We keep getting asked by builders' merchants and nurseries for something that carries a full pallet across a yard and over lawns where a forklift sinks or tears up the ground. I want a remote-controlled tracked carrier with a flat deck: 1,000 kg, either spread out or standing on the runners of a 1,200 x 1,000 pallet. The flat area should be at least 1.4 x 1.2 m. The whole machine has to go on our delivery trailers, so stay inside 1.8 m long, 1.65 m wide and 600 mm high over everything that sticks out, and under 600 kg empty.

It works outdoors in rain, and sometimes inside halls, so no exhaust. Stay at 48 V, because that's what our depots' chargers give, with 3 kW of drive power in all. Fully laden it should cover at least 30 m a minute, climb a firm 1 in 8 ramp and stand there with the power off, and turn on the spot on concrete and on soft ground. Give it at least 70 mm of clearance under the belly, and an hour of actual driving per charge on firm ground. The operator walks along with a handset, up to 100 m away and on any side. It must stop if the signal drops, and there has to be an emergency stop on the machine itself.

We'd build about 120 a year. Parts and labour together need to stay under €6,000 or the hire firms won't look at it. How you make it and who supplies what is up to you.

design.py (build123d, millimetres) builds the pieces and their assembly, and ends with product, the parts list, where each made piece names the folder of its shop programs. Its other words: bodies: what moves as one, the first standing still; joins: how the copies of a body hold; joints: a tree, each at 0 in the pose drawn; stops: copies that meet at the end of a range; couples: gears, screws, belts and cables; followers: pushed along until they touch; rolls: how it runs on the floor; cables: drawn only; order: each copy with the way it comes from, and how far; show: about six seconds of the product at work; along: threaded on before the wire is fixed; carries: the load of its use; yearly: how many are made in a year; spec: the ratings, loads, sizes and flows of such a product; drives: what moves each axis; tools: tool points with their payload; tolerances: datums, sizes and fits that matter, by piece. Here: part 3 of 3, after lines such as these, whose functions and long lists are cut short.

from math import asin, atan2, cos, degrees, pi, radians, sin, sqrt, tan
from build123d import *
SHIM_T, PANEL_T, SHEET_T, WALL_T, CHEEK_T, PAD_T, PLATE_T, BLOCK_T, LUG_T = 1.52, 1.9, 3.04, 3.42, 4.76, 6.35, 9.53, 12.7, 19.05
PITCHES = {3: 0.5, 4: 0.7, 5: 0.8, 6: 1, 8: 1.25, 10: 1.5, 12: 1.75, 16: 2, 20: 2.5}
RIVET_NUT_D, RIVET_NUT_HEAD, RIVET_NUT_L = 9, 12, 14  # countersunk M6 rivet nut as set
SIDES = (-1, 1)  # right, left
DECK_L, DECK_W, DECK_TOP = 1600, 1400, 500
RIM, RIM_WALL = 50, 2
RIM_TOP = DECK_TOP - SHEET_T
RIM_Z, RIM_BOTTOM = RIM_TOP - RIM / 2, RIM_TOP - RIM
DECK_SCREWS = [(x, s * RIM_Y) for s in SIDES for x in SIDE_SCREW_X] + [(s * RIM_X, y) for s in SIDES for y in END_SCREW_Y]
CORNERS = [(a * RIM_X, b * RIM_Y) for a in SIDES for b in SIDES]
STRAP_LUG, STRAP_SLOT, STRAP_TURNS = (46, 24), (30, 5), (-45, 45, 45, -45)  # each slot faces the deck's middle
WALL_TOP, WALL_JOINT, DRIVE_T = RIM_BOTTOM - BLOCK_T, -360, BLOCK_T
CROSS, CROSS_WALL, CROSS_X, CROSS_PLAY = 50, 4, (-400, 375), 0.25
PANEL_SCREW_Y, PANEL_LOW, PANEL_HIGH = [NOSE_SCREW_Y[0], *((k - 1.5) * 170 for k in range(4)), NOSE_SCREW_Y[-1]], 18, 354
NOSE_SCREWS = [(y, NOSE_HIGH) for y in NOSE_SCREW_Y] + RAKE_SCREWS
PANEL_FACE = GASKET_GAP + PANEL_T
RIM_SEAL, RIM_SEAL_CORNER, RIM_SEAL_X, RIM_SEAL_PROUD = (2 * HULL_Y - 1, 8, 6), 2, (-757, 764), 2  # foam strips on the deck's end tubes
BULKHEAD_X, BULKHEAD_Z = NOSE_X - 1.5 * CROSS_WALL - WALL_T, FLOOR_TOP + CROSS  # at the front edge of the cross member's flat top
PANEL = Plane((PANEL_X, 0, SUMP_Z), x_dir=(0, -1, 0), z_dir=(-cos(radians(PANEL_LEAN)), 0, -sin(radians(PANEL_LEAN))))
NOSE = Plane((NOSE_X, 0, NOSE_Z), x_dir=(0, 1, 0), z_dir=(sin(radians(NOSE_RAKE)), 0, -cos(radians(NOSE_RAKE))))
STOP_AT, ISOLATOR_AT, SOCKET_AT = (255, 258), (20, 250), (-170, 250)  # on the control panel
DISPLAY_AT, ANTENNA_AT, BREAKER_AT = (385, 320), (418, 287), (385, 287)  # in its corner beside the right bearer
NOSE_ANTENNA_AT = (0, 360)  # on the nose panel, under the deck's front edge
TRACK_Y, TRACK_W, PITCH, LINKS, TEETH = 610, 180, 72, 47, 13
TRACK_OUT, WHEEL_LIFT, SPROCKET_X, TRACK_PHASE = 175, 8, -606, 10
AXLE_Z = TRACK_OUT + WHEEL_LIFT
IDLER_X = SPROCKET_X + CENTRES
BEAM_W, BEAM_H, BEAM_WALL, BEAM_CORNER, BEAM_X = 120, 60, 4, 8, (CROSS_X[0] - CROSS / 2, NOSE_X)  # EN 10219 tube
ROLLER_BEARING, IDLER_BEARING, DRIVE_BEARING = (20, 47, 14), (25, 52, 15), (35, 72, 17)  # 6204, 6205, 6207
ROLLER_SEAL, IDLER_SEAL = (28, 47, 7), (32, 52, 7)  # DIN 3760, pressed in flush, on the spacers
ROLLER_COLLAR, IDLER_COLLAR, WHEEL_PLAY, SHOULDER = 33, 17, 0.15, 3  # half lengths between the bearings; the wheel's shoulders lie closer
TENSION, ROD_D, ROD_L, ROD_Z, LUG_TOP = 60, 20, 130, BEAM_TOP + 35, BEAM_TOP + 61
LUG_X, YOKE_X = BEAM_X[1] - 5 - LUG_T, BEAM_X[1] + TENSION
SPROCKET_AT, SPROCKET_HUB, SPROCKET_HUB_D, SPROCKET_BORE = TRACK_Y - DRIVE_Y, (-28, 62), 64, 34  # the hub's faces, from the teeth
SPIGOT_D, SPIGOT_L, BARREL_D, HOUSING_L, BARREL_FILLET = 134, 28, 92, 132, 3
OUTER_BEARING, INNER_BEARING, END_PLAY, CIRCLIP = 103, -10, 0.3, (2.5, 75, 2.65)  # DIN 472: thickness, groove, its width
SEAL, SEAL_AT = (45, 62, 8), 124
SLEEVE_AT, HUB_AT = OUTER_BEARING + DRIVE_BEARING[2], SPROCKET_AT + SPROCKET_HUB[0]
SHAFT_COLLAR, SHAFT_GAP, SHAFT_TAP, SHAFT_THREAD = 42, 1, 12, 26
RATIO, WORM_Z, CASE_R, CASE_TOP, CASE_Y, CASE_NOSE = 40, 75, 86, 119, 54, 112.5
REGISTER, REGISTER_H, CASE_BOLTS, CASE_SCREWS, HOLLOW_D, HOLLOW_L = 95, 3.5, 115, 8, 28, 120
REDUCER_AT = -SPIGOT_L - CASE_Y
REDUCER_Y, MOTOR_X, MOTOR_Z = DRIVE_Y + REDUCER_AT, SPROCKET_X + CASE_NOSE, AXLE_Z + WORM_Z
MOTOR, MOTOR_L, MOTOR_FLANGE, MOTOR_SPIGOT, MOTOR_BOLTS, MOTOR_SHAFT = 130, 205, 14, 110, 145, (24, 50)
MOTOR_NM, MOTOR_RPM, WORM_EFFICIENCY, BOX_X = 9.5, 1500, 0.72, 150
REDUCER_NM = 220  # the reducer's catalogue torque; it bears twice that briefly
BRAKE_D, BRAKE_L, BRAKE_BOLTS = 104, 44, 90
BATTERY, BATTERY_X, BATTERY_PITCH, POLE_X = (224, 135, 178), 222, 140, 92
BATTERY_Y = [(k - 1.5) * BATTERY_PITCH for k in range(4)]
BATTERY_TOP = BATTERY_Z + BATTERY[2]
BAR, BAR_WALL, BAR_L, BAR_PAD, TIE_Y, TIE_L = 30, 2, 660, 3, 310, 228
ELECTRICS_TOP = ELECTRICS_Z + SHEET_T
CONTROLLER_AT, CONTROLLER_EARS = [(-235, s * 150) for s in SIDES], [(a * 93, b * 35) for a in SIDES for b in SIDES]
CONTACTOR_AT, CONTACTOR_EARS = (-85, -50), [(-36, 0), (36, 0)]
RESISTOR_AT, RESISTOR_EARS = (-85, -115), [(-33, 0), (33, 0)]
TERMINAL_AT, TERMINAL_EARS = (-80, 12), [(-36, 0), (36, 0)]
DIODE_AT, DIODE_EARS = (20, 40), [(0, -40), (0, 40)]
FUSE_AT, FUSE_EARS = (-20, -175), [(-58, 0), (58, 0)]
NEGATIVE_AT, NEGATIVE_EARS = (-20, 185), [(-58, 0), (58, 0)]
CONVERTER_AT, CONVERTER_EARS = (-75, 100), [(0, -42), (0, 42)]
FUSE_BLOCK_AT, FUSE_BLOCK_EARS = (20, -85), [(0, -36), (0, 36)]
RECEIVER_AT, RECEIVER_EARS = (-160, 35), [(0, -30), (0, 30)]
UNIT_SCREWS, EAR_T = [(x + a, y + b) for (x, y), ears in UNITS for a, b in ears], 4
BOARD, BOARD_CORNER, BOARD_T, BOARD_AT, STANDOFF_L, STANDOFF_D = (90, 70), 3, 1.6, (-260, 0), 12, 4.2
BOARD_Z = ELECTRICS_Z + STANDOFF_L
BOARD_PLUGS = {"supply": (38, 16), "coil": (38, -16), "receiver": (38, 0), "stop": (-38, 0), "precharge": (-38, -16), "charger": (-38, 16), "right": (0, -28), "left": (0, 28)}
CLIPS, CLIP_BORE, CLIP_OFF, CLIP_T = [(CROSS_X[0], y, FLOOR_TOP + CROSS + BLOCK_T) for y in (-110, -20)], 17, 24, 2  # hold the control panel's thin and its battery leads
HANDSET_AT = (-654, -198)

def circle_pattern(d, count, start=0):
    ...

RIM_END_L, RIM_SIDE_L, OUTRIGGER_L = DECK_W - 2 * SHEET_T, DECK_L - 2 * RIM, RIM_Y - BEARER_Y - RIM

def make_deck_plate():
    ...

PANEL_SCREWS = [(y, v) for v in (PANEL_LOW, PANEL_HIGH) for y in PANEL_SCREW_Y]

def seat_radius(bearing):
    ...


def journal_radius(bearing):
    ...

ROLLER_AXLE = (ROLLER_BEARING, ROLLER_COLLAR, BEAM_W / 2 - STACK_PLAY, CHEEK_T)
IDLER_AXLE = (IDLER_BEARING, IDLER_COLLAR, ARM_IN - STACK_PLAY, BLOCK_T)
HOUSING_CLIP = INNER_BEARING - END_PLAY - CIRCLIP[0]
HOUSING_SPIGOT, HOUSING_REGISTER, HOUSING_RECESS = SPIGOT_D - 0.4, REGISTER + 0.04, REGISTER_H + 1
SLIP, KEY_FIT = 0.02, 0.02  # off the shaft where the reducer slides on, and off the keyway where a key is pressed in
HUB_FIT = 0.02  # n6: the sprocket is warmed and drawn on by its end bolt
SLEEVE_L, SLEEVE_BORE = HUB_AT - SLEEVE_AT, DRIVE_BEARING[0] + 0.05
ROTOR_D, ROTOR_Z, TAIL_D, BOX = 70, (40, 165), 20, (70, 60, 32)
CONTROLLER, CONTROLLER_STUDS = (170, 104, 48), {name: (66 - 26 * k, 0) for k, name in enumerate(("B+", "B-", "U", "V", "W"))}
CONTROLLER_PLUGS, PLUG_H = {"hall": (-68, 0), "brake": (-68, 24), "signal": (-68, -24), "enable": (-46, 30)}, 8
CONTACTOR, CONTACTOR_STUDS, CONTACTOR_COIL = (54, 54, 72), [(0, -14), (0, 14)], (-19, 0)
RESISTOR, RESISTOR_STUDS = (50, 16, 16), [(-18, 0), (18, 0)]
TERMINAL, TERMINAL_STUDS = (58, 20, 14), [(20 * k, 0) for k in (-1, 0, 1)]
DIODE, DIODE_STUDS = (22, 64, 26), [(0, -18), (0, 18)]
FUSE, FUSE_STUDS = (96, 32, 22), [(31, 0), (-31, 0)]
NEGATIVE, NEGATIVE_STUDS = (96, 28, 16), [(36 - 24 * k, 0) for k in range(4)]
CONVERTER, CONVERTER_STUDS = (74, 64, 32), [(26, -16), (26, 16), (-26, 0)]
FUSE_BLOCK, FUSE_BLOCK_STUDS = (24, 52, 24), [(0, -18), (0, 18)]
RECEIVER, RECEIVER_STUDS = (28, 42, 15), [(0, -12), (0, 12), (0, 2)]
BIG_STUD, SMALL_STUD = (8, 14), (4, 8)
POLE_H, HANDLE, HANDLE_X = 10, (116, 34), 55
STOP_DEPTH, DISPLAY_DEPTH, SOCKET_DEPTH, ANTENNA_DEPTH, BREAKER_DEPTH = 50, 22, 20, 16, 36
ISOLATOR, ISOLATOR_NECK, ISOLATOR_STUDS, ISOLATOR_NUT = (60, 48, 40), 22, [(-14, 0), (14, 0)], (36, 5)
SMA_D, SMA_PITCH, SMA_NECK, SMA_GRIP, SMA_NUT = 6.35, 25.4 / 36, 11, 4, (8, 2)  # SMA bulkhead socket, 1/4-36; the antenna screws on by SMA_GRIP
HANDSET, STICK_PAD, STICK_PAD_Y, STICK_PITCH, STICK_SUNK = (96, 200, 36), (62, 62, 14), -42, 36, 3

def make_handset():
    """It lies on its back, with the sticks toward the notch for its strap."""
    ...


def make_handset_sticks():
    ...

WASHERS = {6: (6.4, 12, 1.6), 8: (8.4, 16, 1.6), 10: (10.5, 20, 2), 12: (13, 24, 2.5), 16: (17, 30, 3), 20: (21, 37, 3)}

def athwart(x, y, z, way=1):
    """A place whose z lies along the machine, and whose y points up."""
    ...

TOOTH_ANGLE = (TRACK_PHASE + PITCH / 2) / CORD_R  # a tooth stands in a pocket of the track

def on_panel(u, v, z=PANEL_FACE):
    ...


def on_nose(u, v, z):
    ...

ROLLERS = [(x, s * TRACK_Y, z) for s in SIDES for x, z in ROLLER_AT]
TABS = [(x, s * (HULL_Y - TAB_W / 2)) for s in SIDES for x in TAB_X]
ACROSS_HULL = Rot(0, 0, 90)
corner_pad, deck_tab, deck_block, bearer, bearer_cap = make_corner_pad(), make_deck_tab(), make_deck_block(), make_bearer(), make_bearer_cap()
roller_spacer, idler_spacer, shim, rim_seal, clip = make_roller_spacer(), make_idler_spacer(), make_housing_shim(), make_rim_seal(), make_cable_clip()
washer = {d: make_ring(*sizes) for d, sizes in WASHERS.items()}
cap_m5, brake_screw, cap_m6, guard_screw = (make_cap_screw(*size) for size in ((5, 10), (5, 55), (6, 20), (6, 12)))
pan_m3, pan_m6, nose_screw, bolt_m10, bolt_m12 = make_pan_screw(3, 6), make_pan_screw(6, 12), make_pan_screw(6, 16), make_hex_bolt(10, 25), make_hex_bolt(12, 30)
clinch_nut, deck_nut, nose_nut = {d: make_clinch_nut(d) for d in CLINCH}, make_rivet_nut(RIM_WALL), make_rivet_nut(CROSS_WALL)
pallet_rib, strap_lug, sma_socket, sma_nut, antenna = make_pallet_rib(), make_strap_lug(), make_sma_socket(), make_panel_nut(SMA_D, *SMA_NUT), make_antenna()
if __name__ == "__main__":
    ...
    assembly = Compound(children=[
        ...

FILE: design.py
        *[Pos(x, y, RIM_BOTTOM) * deck_tab for x, y in TABS],  # Deck tab
        *[Pos(x, y, RIM_BOTTOM + PLATE_T) * washer[10] for x, y in TABS],  # Deck bolt washer
        *[Pos(x, y, RIM_BOTTOM + PLATE_T + WASHERS[10][2]) * bolt_m10 for x, y in TABS],  # Deck bolt with thread lock
        *[Pos(x, y, RIM_TOP) * deck_nut for x, y in DECK_SCREWS],  # Deck rivet nut
        *[Pos(x, 0, RIM_BOTTOM - RIM_SEAL[2]) * ACROSS_HULL * rim_seal for x in RIM_SEAL_X],  # Rim seal
        *[athwart(a * RIM_SIDE_L / 2, 0, RIM_TOP + RIM_SEAL_PROUD - RIM_SEAL[1] / 2, -a) * rim_seal for a in SIDES],  # Rim seal
        Pos(0, 0, RIM_TOP) * make_deck_plate(),  # Deck plate-1
        *[Pos(x, y, DECK_TOP) * washer[6] for x, y in DECK_SCREWS],  # Deck washer
        *[Pos(x, y, DECK_TOP + WASHERS[6][2]) * cap_m6 for x, y in DECK_SCREWS],  # Deck screw with thread lock
        *[Pos(x, y, RIM_TOP + PAD_T) * Rot(0, 0, turn) * strap_lug for (x, y), turn in zip(CORNERS, STRAP_TURNS)],  # Strap lug
        Pos(*HANDSET_AT, DECK_TOP) * make_handset(),  # Handset-1
        Pos(*HANDSET_AT, DECK_TOP) * Pos(0, STICK_PAD_Y, HANDSET[2] - STICK_SUNK) * make_handset_sticks(),  # Handset sticks-1
    ])


# ---------------------------------------------------------------- the product
def named(piece, *numbers):
    return [f"{piece}-{k}" for k in numbers]


def every(piece, count):
    return named(piece, *range(1, count + 1))


def share(piece, k, count):
    """The copies of a piece that belong to the k-th wheel or side, count to each."""
    return named(piece, *range((k - 1) * count + 1, k * count + 1))


def thread(male, d, start, end, pitch=None):
    return {"male": male, "d": d, "pitch": pitch or PITCHES[d], "from": list(start), "to": list(end)}


def made(folder, finish="black paint", material="mild steel S235", **more):
    return {"folder": folder, "material": material, "finish": finish, **more}


def bought(name, finish, material, grams, **more):
    return {"bought": name, "finish": finish, "material": material, "grams": grams, **more}


def put(copies, way=None, travel=60, **more):
    step = {"put": [copies] if isinstance(copies, str) else list(copies), **more}
    return {**step, "from": list(way), "travel": travel} if way else step


UP, DOWN, AHEAD, ASTERN = (0, 0, 1), (0, 0, -1), (1, 0, 0), (-1, 0, 0)
HANDS = [(1, -1, "right"), (2, 1, "left")]
ROLLER_NUMBERS = range(1, len(ROLLERS) + 1)
MOTOR_NAME = "brushless DC motor, 130 frame, 48 V 1.5 kW 1500 rpm 9.5 N m, with Hall sensor encoder"
REDUCER_NAME, BRAKE_NAME = "worm gearbox reducer NMRV075, 40:1", "spring-applied brake 48 V 20 W 12 N m, with varistor"
STOP_NAME, HANDSET_NAME = "emergency stop button, 22 mm, 40 head, twist release, 2 NC contacts 10 A", "radio handset 433 MHz, two sticks, with its own cells"
SOCKET_NAME, ANTENNA_NAME = "charging socket GX20 4-pole 60 V 10 A, female contacts, with cap", "stubby helical antenna 433 MHz, with SMA plug"
STEEL, STRONG, PLASTIC, ALLOY = "mild steel S235", "structural steel S355", "PA6-GF30 V0", "aluminium A380"

pieces = {
    **{name: made(name.lower().replace(" ", "_")) for name in (
        "Floor", "Rear cross member", "Front cross member", "Hull side", "Sump pan", "Rear rail", "Nose rail", "Rake rail", "Battery tray", "Tray divider",
        "Bearer", "Bearer cap", "Deck block", "Track beam", "Beam cap", "Beam web", "Guard post", "Guard bracket", "Fork tail", "Battery bar", "Control panel", "Nose panel",
        "Rim end", "Rim side", "Long rib", "Cross rib", "Outrigger", "Pallet rib", "Rim cap", "Corner pad", "Strap lug", "Deck tab", "Deck plate", "Cheek", "Frame gusset")},
    "Floor boss": made("floor_boss", threads=[thread(False, 8, (0, 0, 0), (0, 0, BLOCK_T))]),
    **{name: made(name.lower().replace(" ", "_"), material=STRONG) for name in ("Drive plate", "Fork yoke", "Fork arm")},
    "Tension lug": made("tension_lug", material=STRONG, threads=[thread(False, ROD_D, (0, 0, 0), (0, 0, LUG_T))]),
    "Guard": made("guard", "#72b82c paint"),
    "Electrics plate": made("electrics_plate", "zinc steel"),
    "End washer": made("end_washer", "zinc steel"),
    "Housing shim": made("housing_shim", "zinc steel"),
    "Roller": made("roller", material="ductile iron"),
    "Idler": made("idler", material="ductile iron"),
    "Bearing housing": made("bearing_housing", material="cast iron"),
    "Sprocket": made("sprocket", material="alloy steel 42CrMo4"),
    "Roller axle": made("roller_axle", "blackened steel", "steel C45"),
    "Idler axle": made("idler_axle", "blackened steel", "steel C45"),
    "Roller spacer": made("roller_spacer", "stainless steel", "stainless steel 303"),
    "Idler spacer": made("idler_spacer", "stainless steel", "stainless steel 303"),
    "Drive shaft": made("drive_shaft", "steel", "alloy steel 42CrMo4"),
    "Seal sleeve": made("seal_sleeve", "stainless steel", "stainless steel 420"),
    "Battery pad": made("battery_pad", "black rubber", "rubber EPDM"),
    **{name: made(name.lower().replace(" ", "_"), "black rubber", "foam") for name in ("Panel gasket", "Nose gasket", "Rim seal")},
    "Control board": made("control_board", "green", "FR4"),
    "Front bulkhead": made("front_bulkhead"),

    "Track": bought("rubber track 180 x 72 x 47 with steel cores and cord, an endless toothed belt of 72 mm pitch", "#2b2b2b rubber", "rubber NR", 30000),
    "Reducer": bought(REDUCER_NAME, "aluminium", ALLOY, 5200, threads=[
        *(thread(False, 8, (u, s * CASE_Y, v), (u, s * (CASE_Y - 16), v)) for s in SIDES for u, v in circle_pattern(CASE_BOLTS, CASE_SCREWS)),
        *(thread(False, 8, (CASE_NOSE, u, WORM_Z + v), (CASE_NOSE - 16, u, WORM_Z + v)) for u, v in circle_pattern(MOTOR_BOLTS, 4, 45))]),
    "Reducer wheel": bought(REDUCER_NAME, "bronze", "phosphor bronze", 2700),
    "Reducer worm": bought(REDUCER_NAME, "steel", "case-hardening steel 16MnCr5", 1100),
    "Motor": bought(MOTOR_NAME, "black paint", ALLOY, 6000, threads=[thread(False, 5, (u, v, MOTOR_L), (u, v, MOTOR_L - 15)) for u, v in circle_pattern(BRAKE_BOLTS, 3, 30)]),
    "Motor rotor": bought(MOTOR_NAME, "steel", "steel C45", 3000),
    "Brake": bought(BRAKE_NAME, "zinc steel", STEEL, 1300),
    "Brake disc": bought(BRAKE_NAME, "steel", STEEL, 200),
    "Battery": bought("sealed lead-acid traction battery 12 V 52 Ah, with carrying handles", "dark grey plastic", "ABS", 13600),
    "Motor controller": bought("brushless motor controller 48 V, 50 A lasting, 100 A peak, with key input and low-side brake output", "aluminium", "aluminium 6063-T6", 1000),
    "Contactor": bought("DC contactor 48 V 200 A, coil 12 V 6 W", "black plastic", PLASTIC, 450),
    "Precharge resistor": bought("aluminium-housed power resistor 100 ohm 25 W", "aluminium", "aluminium 6063-T6", 25),
    "Terminal block": bought("bus bar terminal block, 3 studs M4, 30 A", "black plastic", PLASTIC, 40),
    "Charging diode": bought("blocking diode module 200 V 25 A, insulated base", "black plastic", PLASTIC, 80),
    "Isolator": bought("panel battery isolator switch 60 V 200 A, with removable key", "black plastic", PLASTIC, 190, threads=[thread(True, ISOLATOR_NECK, (0, 0, 0), (0, 0, ISOLATOR_NUT[1]), 1.5)]),
    "Isolator nut": bought("square panel nut M22 x 1.5", "black plastic", PLASTIC, 6, threads=[thread(False, ISOLATOR_NECK, (0, 0, 0), (0, 0, ISOLATOR_NUT[1]), 1.5)]),
    "Control breaker": bought("push-to-reset circuit breaker 3 A 65 V DC, M12 neck, sealed", "black plastic", PLASTIC, 20, threads=[thread(True, 12, (0, 0, 0), (0, 0, 7), 1)]),
    "Main fuse": bought("ANL fuse 100 A 80 V in its holder", "black plastic", PLASTIC, 130),
    "Negative bus": bought("bus bar terminal block, 4 studs M8, 250 A", "black plastic", PLASTIC, 200),
    "Converter": bought("DC-DC converter 48 V to 12 V 5 A", "aluminium", ALLOY, 280),
    "Fuse block": bought("blade fuse 10 A 58 V in its holder", "black plastic", PLASTIC, 70),
    "Receiver": bought("radio receiver 433 MHz 5 V with fail-safe, for two outside antennas, of which it uses the stronger", "blue plastic", "ABS", 25),
    "Antenna": bought(ANTENNA_NAME, "black plastic", "TPU", 6, threads=[thread(False, SMA_D, (0, 0, 0), (0, 0, SMA_GRIP), SMA_PITCH)]),
    "SMA socket": bought("SMA bulkhead socket 50 ohm, sealed, nickel-plated", "nickel", "brass C360", 5, threads=[thread(True, SMA_D, (0, 0, -PANEL_T), (0, 0, SMA_NECK - PANEL_T), SMA_PITCH)]),
    "SMA nut": bought("panel nut 1/4-36, nickel-plated", "nickel", "brass C360", 0.4, threads=[thread(False, SMA_D, (0, 0, 0), (0, 0, SMA_NUT[1]), SMA_PITCH)]),
    "Panel nut": bought("panel nut M12 x 1", "zinc steel", STEEL, 4, threads=[thread(False, 12, (0, 0, 0), (0, 0, 4), 1)]),
    "Stop button": bought(STOP_NAME, "#5a1a16 plastic", PLASTIC, 55, threads=[thread(True, 22, (0, 0, 0), (0, 0, -14), 1.5)]),
    "Stop button stem": bought(STOP_NAME, "chrome", "stainless steel 304", 10),
    "Stop button head": bought(STOP_NAME, "red plastic", PLASTIC, 15),
    "Stop button nut": bought("panel nut M22 x 1.5", "black plastic", PLASTIC, 4, threads=[thread(False, 22, (0, 0, 0), (0, 0, 6), 1.5)]),
    "Charge display": bought("snap-in battery charge display 48 V", "black plastic", "PC", 25),
    "Charging socket": bought(SOCKET_NAME, "chrome", "zinc", 40, threads=[thread(True, 20, (0, 0, 0), (0, 0, -12), 1)]),
    "Socket nut": bought("panel nut M20 x 1", "zinc steel", STEEL, 6, threads=[thread(False, 20, (0, 0, 0), (0, 0, 4), 1)]),
    "Handset": bought(HANDSET_NAME, "#f4461c plastic", "ABS", 380),
    "Handset sticks": bought(HANDSET_NAME, "black plastic", "ABS", 60),
    **{f"{wheel} bearing {ring} ring": bought(f"ball bearing {size}-2RS C3, {' x '.join(map(str, bearing))}", "steel", "bearing steel 100Cr6", grams)
       for wheel, size, bearing, rings in (("Roller", 6204, ROLLER_BEARING, (36, 70)), ("Idler", 6205, IDLER_BEARING, (45, 83)), ("Drive", 6207, DRIVE_BEARING, (100, 190)))
       for ring, grams in zip(("inner", "outer"), rings)},
    "Drive circlip": bought(f"circlip DIN 472 {DRIVE_BEARING[1]} x {CIRCLIP[0]}", "blackened steel", "spring steel", 20, flexible=True),
    **{f"{place} seal": bought(f"radial shaft lip seal with dust lip, DIN 3760 AS {' x '.join(map(str, size))}", "black rubber", "rubber NBR", grams)
       for place, size, grams in (("Roller", ROLLER_SEAL, 12), ("Idler", IDLER_SEAL, 14), ("Shaft", SEAL, 18))},
    **{f"{place} rivet nut": bought(f"countersunk knurled rivet nut M6, for a grip of {grip}", "zinc steel", "cold-heading steel C10C", 4, set=True,
                                    threads=[thread(False, 6, (0, 0, -grip - 2), (0, 0, -RIVET_NUT_L))]) for place, grip in (("Deck", RIM_WALL), ("Nose", CROSS_WALL))},

    "Cable clip": bought(f"rubber-lined P-clip DIN 3016, {CLIP_BORE} x 20", "zinc steel", STEEL, 18),
    "Reducer key": bought("parallel key DIN 6885 A 8 x 7 x 110", "steel", "steel C45", 48),
    "Sprocket key": bought("parallel key DIN 6885 A 10 x 8 x 80", "steel", "steel C45", 49),
    **{name: {"bought": size, "finish": "blackened steel" if name.startswith(("Axle", "Panel", "Nose", "Housing", "Reducer")) else "zinc steel"} for name, size in {
        "Axle washer": "ISO7089 M16", "Axle nut": "ISO7040 M16", "Tension screw": f"ISO4017 M20x{ROD_L}", "Tension lock nut": "ISO4032 M20",
        "Housing bolt with thread lock": "ISO4017 M12x30", "Housing washer": "ISO7089 M12", "End bolt with thread lock": "ISO4017 M12x30",
        "Reducer screw with thread lock": "ISO4762 M8x55", "Motor screw with thread lock": "ISO4762 M8x30", "Brake screw with thread lock": "ISO4762 M5x55",
        "Guard screw with thread lock": "ISO4762 M6x12", "Guard washer": "ISO7089 M6", "Panel screw with thread lock": "ISO7045 M6x12", "Nose screw with thread lock": "ISO7045 M6x16", "Sump nut": "CLINCH M6",
        "Plate screw with thread lock": "ISO4762 M8x16", "Plate washer": "ISO7089 M8", "Clip screw with thread lock": "ISO4762 M8x12", "Unit nut": "CLINCH M5",
        "Unit screw with nylon patch": "ISO4762 M5x10", "Board stand-off": f"STANDOFF M3x{STANDOFF_L}", "Board screw with nylon patch": "ISO7045 M3x6", "Tie rod": f"ROD M8x{TIE_L}",
        "Tie rod jam nut": "ISO4032 M8", "Bar washer": "ISO7089 M8", "Bar nut": "ISO7040 M8", "Deck bolt washer": "ISO7089 M10",
        "Deck bolt with thread lock": "ISO4017 M10x25", "Deck washer": "ISO7089 M6", "Deck screw with thread lock": "ISO4762 M6x20"}.items()},
}

# All welds are MIG fillets and butts, made before the powder coat.
welds = [("Floor-1", other) for other in ("Rear cross member-1", "Front cross member-1", "Sump pan-1", "Battery tray-1", *every("Floor boss", 6))]
welds += [("Rear cross member-1", boss) for boss in named("Floor boss", 7, 8)] + [("Battery tray-1", divider) for divider in every("Tray divider", 3)]
welds += [("Front bulkhead-1", other) for other in ("Front cross member-1", *every("Hull side", 2))]
presses = [("Electrics plate-1", copy) for copy in every("Board stand-off", 4) + every("Unit nut", len(UNIT_SCREWS))] + [("Sump pan-1", nut) for nut in every("Sump nut", len(PANEL_SCREW_Y))]
stakes = [(nut, "Front cross member-1") for nut in every("Nose rivet nut", 3)]
stakes += [(nut, tube) for k, tube in enumerate(every("Rim side", 2) + every("Rim end", 2), 1) for nut in share("Deck rivet nut", k, 4)]
glues = [("Battery pad-1", "Battery bar-1"), ("Panel gasket-1", "Control panel-1"), ("Nose gasket-1", "Nose panel-1")]
glues += [(f"Rim seal-{n}", f"Rim end-{k}") for k in (1, 2) for n in (k, k + 2)]
bodies, joints, couples, followers, stops, drives = {"frame": ["Floor-1"]}, [], [], [], [], []

for k, s, hand in HANDS:
    side, drive_side, (inner_cheek, outer_cheek), arms = f"Hull side-{k}", f"Drive plate-{k}", share("Cheek", k, 2), share("Fork arm", k, 2)
    welds += [(side, other) for other in ("Floor-1", "Front cross member-1", drive_side, "Nose rail-1", f"Rake rail-{k}", f"Bearer-{k}", f"Deck block-{2 * k}")]
    welds += [(drive_side, other) for other in ("Rear cross member-1", "Sump pan-1", "Rear rail-1", f"Bearer-{k}", f"Deck block-{2 * k - 1}")]
    welds += [(f"Bearer-{k}", cap) for cap in share("Bearer cap", k, 2)]
    welds += [(f"Track beam-{k}", other) for other in (inner_cheek, outer_cheek, f"Beam cap-{k}")]
    welds += [(one, other) for one in (f"Tension lug-{k}", *share("Beam web", k, 2)) for other in (f"Track beam-{k}", inner_cheek, outer_cheek)]
    for member, gusset in zip(("Rear cross member-1", "Front cross member-1"), share("Frame gusset", k, 2)):
        welds += [(inner_cheek, member), (inner_cheek, gusset), (member, gusset)]
    welds += [(f"Guard post-{n}", other) for n in (2 * k - 1, 2 * k) for other in (outer_cheek, f"Guard bracket-{n}")]
    welds += [(one, other) for one in arms for other in (f"Fork yoke-{k}", f"Fork tail-{k}")]
    welds += [(f"Rim end-{k}", other) for other in (*every("Rim side", 2), *every("Long rib", 2), *share("Rim cap", k, 2), *share("Corner pad", k, 2), f"Pallet rib-{k}")]
    welds += [(f"Pallet rib-{k}", f"Cross rib-{2 * k - 1}"), *zip(share("Corner pad", k, 2), share("Strap lug", k, 2))]
    welds += [(f"Long rib-{k}", other) for other in (*every("Cross rib", 3), *share("Deck tab", k, 2), f"Outrigger-{k}")] + [(f"Outrigger-{k}", f"Rim side-{k}")]
    keys = [f"Reducer key-{k}", *share("Sprocket key", k, 2)]
    presses += [(f"Drive shaft-{k}", other) for other in (*share("Drive bearing inner ring", k, 2), *keys, f"Sprocket-{k}")] + [(f"Bearing housing-{k}", f"Shaft seal-{k}")]
    bodies[f"{hand} sprocket"] = [f"Sprocket-{k}", f"Drive shaft-{k}", f"Seal sleeve-{k}", *keys, f"Reducer wheel-{k}",
                                  *share("Drive bearing inner ring", k, 2), *share("End washer", k, 2), *share("End bolt with thread lock", k, 2)]
    bodies[f"{hand} rotor"] = [f"Motor rotor-{k}", f"Reducer worm-{k}", f"Brake disc-{k}"]
    bodies[f"{hand} fork"] = [*arms, f"Fork yoke-{k}", f"Fork tail-{k}", f"Idler axle-{k}", *share("Idler bearing inner ring", k, 2),
                              *share("Idler spacer", k, 2), *share("Axle washer", len(ROLLERS) + k, 2), *share("Axle nut", len(ROLLERS) + k, 2)]
    bodies[f"{hand} idler"] = [f"Idler-{k}", *share("Idler bearing outer ring", k, 2), *share("Idler seal", k, 2)]
    bodies[f"{hand} tension screw"] = [f"Tension screw-{k}", f"Tension lock nut-{k}"]
    # The fork's range runs from the taut new track to fully slack; the screw has 28 more for a track that has stretched
    joints += [
        {"name": f"{hand} sprocket", "type": "hinge", "on": "frame", "moves": f"{hand} sprocket", "at": [SPROCKET_X, s * TRACK_Y, AXLE_Z], "axis": [0, 1, 0]},
        {"name": f"{hand} rotor", "type": "hinge", "on": "frame", "moves": f"{hand} rotor", "at": [MOTOR_X, s * REDUCER_Y, MOTOR_Z], "axis": [1, 0, 0]},
        {"name": f"{hand} tension", "type": "slide", "on": "frame", "moves": f"{hand} fork", "at": [BEAM_X[1], s * TRACK_Y, AXLE_Z], "axis": [-1, 0, 0], "range": [0, TENSION]},
        {"name": f"{hand} tension screw", "type": "screw", "on": "frame", "moves": f"{hand} tension screw", "at": [LUG_X, s * TRACK_Y, ROD_Z], "axis": [-1, 0, 0],
         "pitch": PITCHES[ROD_D], "range": [0, round(360 * (YOKE_X - LUG_X + 1) / PITCHES[ROD_D])], "comes_out": True},
        {"name": f"{hand} idler", "type": "hinge", "on": f"{hand} fork", "moves": f"{hand} idler", "at": [IDLER_X, s * TRACK_Y, AXLE_Z], "axis": [0, 1, 0]}]
    couples += [
        {"follows": f"{hand} rotor", "drive": f"{hand} sprocket", "ratio": RATIO, "between": [f"Reducer worm-{k}", f"Reducer wheel-{k}"], "unit": True},
        {"follows": f"{hand} idler", "drive": f"{hand} sprocket", "between": [f"Idler-{k}", f"Sprocket-{k}"], "belt": f"Track-{k}"}]
    followers += [{"joint": f"{hand} tension", "between": [f"Fork yoke-{k}", f"Tension screw-{k}"], "toward": 1}]  # the track's pull keeps the yoke on the screw
    stops += [{"joint": f"{hand} tension", "at": TENSION, "between": [f"Fork yoke-{k}", f"Track beam-{k}"]}, {"joint": f"{hand} tension", "at": 0, "between": [f"Idler-{k}", f"Track-{k}"]}]
    # With 1000 kg on its eight rollers, 198 from the middle on average, a turn on the spot takes 270 N m at a friction of 0.6, and 305 N m (41 A) at 0.7.
    # That is over rated and under peak, for the seconds that a turn lasts; straight ahead on soft ground it takes 110 N m.
    # The motor could give more than the reducer bears, so each controller is set to 30 A lasting and 60 A peak.
    rated = min(round(MOTOR_NM * RATIO * WORM_EFFICIENCY), REDUCER_NM)
    drives += [{"joint": f"{hand} sprocket", "by": [f"Motor-{k}", f"Motor rotor-{k}"], "rated": rated, "peak": 2 * rated, "speed": 6 * MOTOR_RPM / RATIO, "brake": True}]

for k, at in zip(ROLLER_NUMBERS, ROLLERS):
    n, _, hand = HANDS[at[1] > 0]
    bodies[f"roller {k}"] = [f"Roller-{k}", *share("Roller bearing outer ring", k, 2), *share("Roller seal", k, 2)]
    joints += [{"name": f"roller {k}", "type": "hinge", "on": "frame", "moves": f"roller {k}", "at": list(at), "axis": [0, 1, 0]}]
    couples += [{"follows": f"roller {k}", "drive": f"{hand} sprocket", "between": [f"Roller-{k}", f"Sprocket-{n}"], "belt": f"Track-{n}"}]

WHEELS = [*(("Roller", k) for k in ROLLER_NUMBERS), ("Idler", 1), ("Idler", 2)]
for kind, k in WHEELS:
    presses += [(f"{kind}-{k}", ring) for ring in share(f"{kind} bearing outer ring", k, 2) + share(f"{kind} seal", k, 2)]


def wheel_group(kind, k):
    """Each bearing is pressed in from its own side by a flat drift on both rings: the first to its shoulder, the second to the axle's collar."""
    rings = lambda n: [f"{kind} bearing inner ring-{n}", f"{kind} bearing outer ring-{n}"]
    a, b = 2 * k - 1, 2 * k
    return {"group": f"{kind.lower()} {k}", "steps": [
        put(f"{kind}-{k}"), put(rings(a), (0, -1, 0), 30), put(f"{kind} axle-{k}", (0, 1, 0), 170), put(rings(b), (0, 1, 0), 80),
        *(put(f"{kind} {piece}-{n}", (0, e, 0)) for piece in ("seal", "spacer") for n, e in zip((a, b), SIDES))]}


def clamp_axles(numbers):
    ends = lambda piece, e: [f"{piece}-{2 * k - (e < 0)}" for k in numbers]
    return [put(ends(piece, e), (0, e, 0), 30) for e in SIDES for piece in ("Axle washer", "Axle nut")]


def track_frame(k, s, hand):
    out, back = (0, s, 0), (0, -s, 0)
    return [{"group": f"{hand} track frame", "steps": [
        put(f"Track beam-{k}"), put(f"Beam cap-{k}", ASTERN), put(f"Tension lug-{k}", UP), put(share("Beam web", k, 2), DOWN), put(f"Cheek-{2 * k - 1}", back), put(f"Cheek-{2 * k}", out),
        put(share("Guard post", k, 2), out), put(share("Guard bracket", k, 2), out)]}, put(f"@{hand} track frame", out),
        put(f"Frame gusset-{2 * k - 1}", ASTERN, 20), put(f"Frame gusset-{2 * k}", AHEAD, 20)]


def fork(k, s, hand):
    return [{"group": f"{hand} fork", "steps": [
        put(f"Fork yoke-{k}"), put(f"Fork arm-{2 * k - 1}", (0, -1, 0)), put(f"Fork tail-{k}", UP), put(f"Fork arm-{2 * k}", (0, 1, 0))]}, put(f"@{hand} fork", AHEAD, 250),
        {"group": f"{hand} tension screw", "steps": [put(f"Tension screw-{k}"), put(f"Tension lock nut-{k}", AHEAD, 110)]}, put(f"@{hand} tension screw", ASTERN, 90),
        wheel_group("Idler", k), put(f"@idler {k}", AHEAD, 200)]


def drive_unit(k, s, hand):
    out, back, across = (0, s, 0), (0, -s, 0), Vector(sin(TOOTH_ANGLE), 0, cos(TOOTH_ANGLE))
    rings = lambda n: [f"Drive bearing inner ring-{n}", f"Drive bearing outer ring-{n}"]
    return [
        {"group": f"{hand} shaft", "steps": [put(f"Drive shaft-{k}"), put(rings(2 * k - 1), back, 160), put(rings(2 * k), out, 130), put(f"Reducer key-{k}", across, 60)]},
        {"group": f"{hand} cartridge", "steps": [
            put(f"Bearing housing-{k}"), put(f"@{hand} shaft", back, 260), put(f"Drive circlip-{k}", back, 140), put(f"Shaft seal-{k}", out, 110), put(f"Seal sleeve-{k}", out, 110),
            put(f"Sprocket key-{2 * k - 1}", across, 120), put(f"Sprocket key-{2 * k}", -across, 120), put(f"Housing shim-{k}", back, 150)]},
        put(f"@{hand} cartridge", out, 170), put(share("Housing washer", k, 4), out, 10), put(share("Housing bolt with thread lock", k, 4), out, 30),
        {"group": f"{hand} geared motor", "steps": [
            put([f"Reducer-{k}", f"Reducer wheel-{k}", f"Reducer worm-{k}"]), put([f"Motor-{k}", f"Motor rotor-{k}"], AHEAD, 70), put(share("Motor screw with thread lock", k, 4), AHEAD, 40),
            put([f"Brake-{k}", f"Brake disc-{k}"], AHEAD, 40), put(share("Brake screw with thread lock", k, 3), AHEAD, 60)]},
        put(f"@{hand} geared motor", path=[[0, -s * 135, 0], [0, 0, 400]]), put(share("Reducer screw with thread lock", k, CASE_SCREWS), out, 60),
        put(f"End washer-{2 * k - 1}", back, 20), put(f"End bolt with thread lock-{2 * k - 1}", back, 35),
        put(f"Sprocket-{k}", out, 100), put(f"End washer-{2 * k}", out, 20), put(f"End bolt with thread lock-{2 * k}", out, 35)]


PANEL_OUT, PANEL_IN, NOSE_OUT = tuple(PANEL.z_dir), tuple(-PANEL.z_dir), tuple(NOSE.z_dir)
order = [
    put("Floor-1"), put(["Rear cross member-1", "Front cross member-1"], UP), put("Battery tray-1", UP), put(every("Tray divider", 3), UP), put(every("Floor boss", 8), UP),
    *(put(f"Drive plate-{k}", (0, s, 0), 130) for k, s, _ in HANDS), put(every("Hull side", 2), UP),
    {"group": "sump", "steps": [put("Sump pan-1"), put(every("Sump nut", len(PANEL_SCREW_Y)), PANEL_IN, 10)]}, put("@sump", DOWN),
    put("Rear rail-1", PANEL_OUT), put("Nose rail-1", NOSE_OUT), put(every("Rake rail", 2), NOSE_OUT), put("Front bulkhead-1", UP, 260),
    *(step for hand in HANDS for step in track_frame(*hand)),
    *(step for k, s, hand in HANDS for step in (
        {"group": f"{hand} bearer", "steps": [put(f"Bearer-{k}"), put(f"Bearer cap-{2 * k - 1}", ASTERN), put(f"Bearer cap-{2 * k}", AHEAD)]}, put(f"@{hand} bearer", UP, 90))),
    put(every("Deck block", 4), UP), put(every("Nose rivet nut", 3), AHEAD, 20),
    *(step for k, at in zip(ROLLER_NUMBERS, ROLLERS) for step in (wheel_group("Roller", k), put(f"@roller {k}", UP if at[2] > AXLE_Z else DOWN, 40))),
    *(step for hand in HANDS for step in fork(*hand)), *clamp_axles(range(1, len(WHEELS) + 1)),
    *(step for hand in HANDS for step in drive_unit(*hand)),
    put(every("Track", 2), in_place="wound"),
    {"group": "electrics", "steps": [
        put("Electrics plate-1"), put(every("Board stand-off", 4) + every("Unit nut", len(UNIT_SCREWS)), DOWN, 20),
        put([*every("Motor controller", 2), "Contactor-1", "Precharge resistor-1", "Terminal block-1", "Charging diode-1", "Main fuse-1", "Negative bus-1", "Converter-1",
             "Fuse block-1", "Receiver-1", "Control board-1"], UP),
        put([*every("Unit screw with nylon patch", len(UNIT_SCREWS)), *every("Board screw with nylon patch", 4)], UP, 20)]},
    put("@electrics", UP, 330), put([*every("Plate washer", 4), *every("Cable clip", 2)], UP, 20), put([*every("Plate screw with thread lock", 4), *every("Clip screw with thread lock", 2)], UP, 20),
    put(every("Tie rod", 2), UP, 20), put(every("Tie rod jam nut", 2), UP, 230), *(put(block, UP, 330) for block in every("Battery", 4)),
    {"group": "clamp bar", "steps": [put("Battery bar-1"), put("Battery pad-1", DOWN)]}, put("@clamp bar", UP), put(every("Bar washer", 2), UP, 20), put(every("Bar nut", 2), UP, 20),
    {"group": "control panel", "steps": [
        put("Control panel-1"), put(["Stop button-1", "Stop button stem-1", "Stop button head-1"], PANEL_OUT), put(["Charge display-1", "Charging socket-1"], PANEL_OUT, 30),
        put(["Stop button nut-1", "Socket nut-1", "SMA socket-1", "Isolator-1", "Control breaker-1"], PANEL_IN),
        put(["Isolator nut-1", "Panel nut-1", "SMA nut-1"], PANEL_OUT, 30), put("Antenna-1", PANEL_OUT, 30), put("Panel gasket-1", PANEL_IN)]},
    put("@control panel", PANEL_OUT, 120), put(every("Panel screw with thread lock", len(PANEL_SCREWS)), PANEL_OUT, 20),
    {"group": "nose", "steps": [
        put("Nose panel-1"), put("SMA socket-2", -NOSE.z_dir), put("SMA nut-2", NOSE_OUT, 30), put("Antenna-2", NOSE_OUT, 30), put("Nose gasket-1", -NOSE.z_dir)]}, put("@nose", AHEAD), put(every("Nose screw with thread lock", 3), AHEAD, 20),
    put(every("Panel screw with thread lock", len(PANEL_SCREWS + NOSE_SCREWS))[len(PANEL_SCREWS):], NOSE_OUT, 20),
    *(put(copies, (0, s, 0), 30) for k, s, _ in HANDS for copies in (f"Guard-{k}", share("Guard washer", k, 4), share("Guard screw with thread lock", k, 4))),
    {"group": "deck frame", "steps": [
        put("Rim end-1"), put([*every("Rim side", 2), *every("Long rib", 2)], UP), put("Rim end-2", AHEAD), put([*every("Cross rib", 3), *every("Outrigger", 2)], UP), put(every("Pallet rib", 2), UP),
        put(named("Rim cap", 1, 3), (0, -1, 0)), put(named("Rim cap", 2, 4), (0, 1, 0)), put(every("Corner pad", 4), UP), put(every("Strap lug", 4), UP), put(every("Deck tab", 4), DOWN),
        put(every("Deck rivet nut", 16), UP, 20), put(named("Rim seal", 1, 2), DOWN, 20), put(named("Rim seal", 3, 4), UP, 20)]},
    put("@deck frame", UP), put(every("Deck bolt washer", 4), UP, 20), put(every("Deck bolt with thread lock", 4), UP, 30),
    put("Deck plate-1", UP), put(every("Deck washer", 16), UP, 10), put(every("Deck screw with thread lock", 16), UP, 30),
    put(["Handset-1", "Handset sticks-1"], UP)]


def stud(at, size, place, high=BIG_STUD[1]):
    return Vector(at[0] + place[0], at[1] + place[1], ELECTRICS_TOP + size[2] + high)


def pole(k, end):
    return Vector(BATTERY_X + end * POLE_X, BATTERY_Y[k], BATTERY_TOP + POLE_H)


def plug(name):
    return Vector(BOARD_AT[0] + BOARD_PLUGS[name][0], BOARD_AT[1] + BOARD_PLUGS[name][1], BOARD_Z + BOARD_T)


def lead(d, colour, a, b, top, way=DOWN):
    """It leaves terminal a upward, arches at height top, and enters b along way."""
    a, b, way = Vector(a), Vector(b), Vector(way)
    near = b - way * 8 * d
    run = Vector(near.X - a.X, near.Y - a.Y, 0)
    crest = Vector(a.X, a.Y, top) + run / 2
    return {"d": d, "finish": f"{colour} rubber", "through": [["frame", list(p), list(w)] for p, w in ((a, UP), (crest, run.normalized()), (b, way))]}


def behind_panel(at, depth, aside=0, up=0):
    return on_panel(at[0] + aside, at[1] + up, PANEL_FACE - depth).position


def panel_lead(clip, place, d, colour, a, b, top):
    """A lead to the control panel: through its place in a cable clip, and from there in a loop, clear of the reducer, that lets the panel swing off."""
    through = Vector(clip) + Vector(0, CLIP_OFF + place[0], CLIP_BORE / 2 + CLIP_T + place[1])
    cable = lead(d, colour, a, through + Vector(10, 0, 0), top, ASTERN)
    loop, rise = Vector(-530, through.Y, 170 + 3 * place[1]), Vector(-630, max(b.Y, -250) + 2 * place[0], b.Z + place[1])
    cable["through"] += [["frame", list(p), list(w)] for p, w in ((through - Vector(25, 0, 0), ASTERN), (loop, ASTERN), (rise, (b - loop + Vector(0, 0, loop.Z - b.Z)).normalized()), (b, PANEL_OUT))]
    return cable


def panel_link(d, colour, a, b, arch):
    """A lead between two fittings on the control panel's back."""
    crest = (a + b) / 2 + Vector(PANEL_IN) * arch
    return {"d": d, "finish": f"{colour} rubber", "through": [["frame", list(p), list(w)] for p, w in ((a, PANEL_IN), (crest, (b - a).normalized()), (b, PANEL_OUT))]}


MAINS, PHASE, PAIR, CORE = 8, 5, 4, 3  # 16 mm2, 6 mm2, sheathed 0.5 mm2 cores, 1.5 mm2
fuse_in, fuse_out = (stud(FUSE_AT, FUSE, p) for p in FUSE_STUDS)
isolator_in, isolator_out = (behind_panel(ISOLATOR_AT, PANEL_T + ISOLATOR[2] + BIG_STUD[1], *p) for p in ISOLATOR_STUDS)
breaker_in, breaker_out = (behind_panel(BREAKER_AT, BREAKER_DEPTH, 0, 7 * e) for e in SIDES)
contactor_out, contactor_in = (stud(CONTACTOR_AT, CONTACTOR, p) for p in CONTACTOR_STUDS)
negative = [stud(NEGATIVE_AT, NEGATIVE, p) for p in NEGATIVE_STUDS]
stopped = [stud(TERMINAL_AT, TERMINAL, p, SMALL_STUD[1]) for p in TERMINAL_STUDS]  # dead while the stop button is in
converter_plus, converter_minus, converter_out = (stud(CONVERTER_AT, CONVERTER, p, SMALL_STUD[1]) for p in CONVERTER_STUDS)
resistor_in, resistor_out = (stud(RESISTOR_AT, RESISTOR, p, SMALL_STUD[1]) for p in RESISTOR_STUDS)
cathode, anode = (stud(DIODE_AT, DIODE, p, SMALL_STUD[1]) for p in DIODE_STUDS)
charge_out, charge_in = (stud(FUSE_BLOCK_AT, FUSE_BLOCK, p, SMALL_STUD[1]) for p in FUSE_BLOCK_STUDS)
receiver_out, receiver_aerial, receiver_nose = (stud(RECEIVER_AT, RECEIVER, p, SMALL_STUD[1]) for p in RECEIVER_STUDS)

# Rails:   48 V, 100 A   four blocks in series > main fuse > isolator > contactor > both controllers > negative bus (16 mm2)
#          48 V, 3 A     isolator > breaker > converter, charge display and the stop button's first contact > terminal block
#          48 V, 1.5 A   terminal block > both brakes, both controllers' key inputs, and the board's relay > precharge resistor > controllers
#          48 V, 10 A    charging socket > blocking diode > fuse > main fuse, so that the socket is dead and the pack charges with the key out
#          12 V, 5 A     converter > control board > stop button's second contact > coils of the contactor and of the precharge relay
#          5 V, 0.1 A    the board's regulator > its processor and the receiver
# Motors:  each controller feeds three phases (6 mm2, 30 A lasting, 60 A peak), switches its brake's return, and reads the Hall sensors (five cores)
# Signals: rear and nose antennas > SMA sockets > coaxial leads > receiver > board > speed and direction to each controller; the charger's plug bridges the socket's pilot pair, which bars driving
# The isolator's key switches the machine on and off. The board closes the contactor only with the sticks centred, and once the resistor has charged
# the controllers (0.5 A for 2 s); controllers that stay charged show it a welded contact.
# The stop button opens both brakes' supply, the key inputs and the contactor's coil by wire. Released, it starts nothing until the key has been off.
cables = [
    lead(MAINS, "black", pole(0, 1), pole(1, 1), 375), lead(MAINS, "black", pole(1, -1), pole(2, -1), 375), lead(MAINS, "black", pole(2, 1), pole(3, 1), 375),
    lead(MAINS, "red", pole(0, -1), fuse_in, 365), lead(MAINS, "black", pole(3, -1), negative[0], 365), lead(CORE, "black", negative[1], converter_minus, 225),
    panel_lead(CLIPS[1], (0, MAINS / 2), MAINS, "red", fuse_out, isolator_in, 320), panel_lead(CLIPS[1], (0, -MAINS / 2), MAINS, "red", contactor_in, isolator_out, 280),
    panel_link(PHASE, "red", isolator_out, breaker_in, 45), panel_link(CORE, "red", breaker_out, behind_panel(STOP_AT, STOP_DEPTH, 4, 4), 22),
    panel_link(CORE, "red", breaker_out, behind_panel(DISPLAY_AT, DISPLAY_DEPTH, -6), 28),
    *(panel_lead(CLIPS[0], place, *run, 240 + 4 * k) for k, (place, run) in enumerate(zip([(0, 0), *circle_pattern(CLIP_BORE - 4, 7)], [
        (PAIR, "grey", plug("stop"), behind_panel(STOP_AT, STOP_DEPTH, 0, -4)), (PAIR, "grey", plug("charger"), behind_panel(SOCKET_AT, SOCKET_DEPTH, 0, -4)),
        (CORE, "red", anode, behind_panel(SOCKET_AT, SOCKET_DEPTH, 4, 2)), (CORE, "black", negative[1], behind_panel(SOCKET_AT, SOCKET_DEPTH, -4, 2)),
        (CORE, "red", stopped[1], behind_panel(STOP_AT, STOP_DEPTH, -4, 4)), (CORE, "red", converter_plus, breaker_out),
        (CORE, "black", converter_minus, behind_panel(DISPLAY_AT, DISPLAY_DEPTH, 6)), (CORE, "black", receiver_aerial, behind_panel(ANTENNA_AT, ANTENNA_DEPTH))]))),
    lead(CORE, "red", cathode, charge_in, 215), lead(PHASE, "red", charge_out, fuse_out, 225),
    lead(CORE, "red", stopped[1], plug("precharge"), 215), lead(CORE, "red", plug("precharge"), resistor_in, 245), lead(PHASE, "red", resistor_out, contactor_out, 265),
    lead(PAIR, "grey", converter_out, plug("supply"), 235), lead(PAIR, "grey", plug("coil"), stud(CONTACTOR_AT, CONTACTOR, CONTACTOR_COIL, PLUG_H), 255),
    lead(PAIR, "grey", receiver_out, plug("receiver"), 205),
    # The nose antenna's coaxial lead, in a sleeve: between the two middle batteries' handles and over the bulkhead
    {"d": 6, "finish": "black rubber", "through": [["frame", list(p), list(w)] for p, w in (
        (receiver_nose, UP), ((-60, receiver_nose.Y, 400), AHEAD), ((130, 0, 405), AHEAD), ((BULKHEAD_X, 0, 405), AHEAD),
        (on_nose(*NOSE_ANTENNA_AT, PANEL_T - ANTENNA_DEPTH).position, NOSE_OUT))]}]
for (k, s, hand), at in zip(HANDS, CONTROLLER_AT):
    studs = {name: stud(at, CONTROLLER, p) for name, p in CONTROLLER_STUDS.items()}
    plugs = {name: stud(at, CONTROLLER, p, PLUG_H) for name, p in CONTROLLER_PLUGS.items()}
    gland = lambda n: (MOTOR_X + BOX_X + 24 - 16 * n, s * (REDUCER_Y - BOX[1] / 2), MOTOR_Z + MOTOR / 2 + BOX[2] / 2)
    coil = lambda n: (MOTOR_X + MOTOR_L + BRAKE_L - 8 * n, s * (REDUCER_Y - BRAKE_D / 2), MOTOR_Z)
    cables += [lead(MAINS, "red", contactor_out, studs["B+"], 295), lead(MAINS, "black", negative[k + 1], studs["B-"], 330 - 35 * k),
               *(lead(PHASE, colour, studs[phase], gland(n), 315, (0, s, 0)) for n, (phase, colour) in enumerate(zip("UVW", ("yellow", "green", "blue")))),
               lead(PHASE, "grey", plugs["hall"], gland(3), 315, (0, s, 0)), lead(PAIR, "grey", plug(hand), plugs["signal"], 240),
               lead(CORE, "red", stopped[1 + s], coil(1), 290, (0, s, 0)), lead(CORE, "black", plugs["brake"], coil(2), 255, (0, s, 0)), lead(CORE, "red", stopped[1 + s], plugs["enable"], 260)]


def fit(r, z, size, ra=0.8, **more):
    return {"at": [0, r, z], "size": size, "ra": ra, **more}


def level(r, z, place=0.05):
    return {"at": [0, r, z], "place": place}


def toleranced(*features):
    return {"general": "ISO 2768-mK", "features": list(features)}


DRIVE_SEATS = [z + DRIVE_BEARING[2] / 2 for z in (INNER_BEARING, OUTER_BEARING)]
tolerances = {
    **{wheel: toleranced(*(feature for s in SIDES for feature in (
        fit(seat_radius(bearing), s * (collar + bearing[2] / 2), "JS7", 1.6), level((bearing[1] - SHOULDER) / 2, s * (collar - WHEEL_PLAY), 0.1))))
       for wheel, (bearing, collar, *_) in (("Roller", ROLLER_AXLE), ("Idler", IDLER_AXLE))},
    **{f"{wheel} axle": toleranced(*(feature for s in SIDES for feature in (fit(journal_radius(bearing), s * (collar + bearing[2] / 2), "js5"), level(bearing[0] / 2 + 1.5, s * collar))))
       for wheel, (bearing, collar, *_) in (("Roller", ROLLER_AXLE), ("Idler", IDLER_AXLE))},
    **{f"{wheel} spacer": toleranced(fit(seal[0] / 2, 5, "h9")) for wheel, seal in (("Roller", ROLLER_SEAL), ("Idler", IDLER_SEAL))},
    "Drive shaft": toleranced(*(fit(journal_radius(DRIVE_BEARING), z, "js6") for z in DRIVE_SEATS), fit((HOLLOW_D - SLIP) / 2, REDUCER_AT, "js6"),
                              fit((SPROCKET_BORE + HUB_FIT) / 2, SPROCKET_AT, "js6"), *(level(SHAFT_COLLAR / 2 - 1.5, z) for z in (INNER_BEARING + DRIVE_BEARING[2], OUTER_BEARING))),
    # The sprocket is measured from the hub's face on the sleeve and from its bore; a slip gauge tries the keyways from their mouths.
    "Sprocket": {**toleranced(fit(SPROCKET_BORE / 2, 0, "JS6")), "datums": [[0, (SPROCKET_BORE + SEAL[0]) / 4, SPROCKET_HUB[0]], [0, SPROCKET_BORE / 2, 0]]},
    "Seal sleeve": toleranced(fit(SLEEVE_BORE / 2, SLEEVE_L / 2, "H8"), fit(SEAL[0] / 2, SLEEVE_L / 2, "h9", 0.4)),
    "Bearing housing": toleranced(*(fit(seat_radius(DRIVE_BEARING), z, "JS7", 1.6) for z in DRIVE_SEATS), fit(SEAL[1] / 2, SEAL_AT, "H8", 1.6),
                                  fit(HOUSING_REGISTER / 2, 2 - SPIGOT_L, "JS8", 1.6), fit(HOUSING_SPIGOT / 2, -SPIGOT_L / 2, "h9", 3.2),
                                  level(DRIVE_BEARING[1] / 2 - 2, SLEEVE_AT), level(DRIVE_BEARING[1] / 2 + 0.8, HOUSING_CLIP)),
    "Drive plate": toleranced(fit(SPIGOT_D / 2, DRIVE_T / 2, "H10", 3.2)),
}

PAYLOAD = 1000
product = {
    "name": "Remote-controlled tracked carrier robot",
    "yearly": 120,
    "pieces": pieces,
    "bodies": bodies,
    "joins": [*([*pair, how] for how, pairs in (("weld", welds), ("press", presses), ("stake", stakes), ("glue", glues)) for pair in pairs),
              ["Charge display-1", "Control panel-1", "snap"], ["Handset-1", "Deck plate-1", "rests"],
              # Each battery stands with play in its pocket of the tray, and the bar holds it down
              *([block, "Battery tray-1", "rests"] for block in every("Battery", 4)),
              *(["Deck plate-1", rib, "rests"] for rib in (*every("Long rib", 2), *every("Cross rib", 3), *every("Outrigger", 2), *every("Pallet rib", 2)))],
    "joints": joints,
    "couples": couples,
    "followers": followers,
    "stops": stops,
    "drives": drives,
    "rolls": {"along": [1, 0, 0], "wheels": [[f"{hand} sprocket", f"Sprocket-{k}"] for k, _, hand in HANDS]},
    "tools": [{"on": "Deck plate-1", "at": [0, 0, DECK_TOP], "payload_kg": PAYLOAD}],
    # The payload is spread over the deck or stands on a pallet's runners; one small foot between two ribs may carry about 100 kg.
    "carries": [{"on": ["Deck plate-1"], "newtons": 9.81 * PAYLOAD}],
    "cables": cables,
    "tolerances": tolerances,
    "order": order,
    "show": [{"move": {"roll": 900}, "seconds": 2.5}, {"move": {"roll": -300}, "seconds": 3}, {"move": {"roll": 0}, "seconds": 1}],
    "spec": {"size": [DECK_L, None, None], "grams": 460000, "volts": 48, "watts": 3000, "use": "vehicle, outdoor"},
}
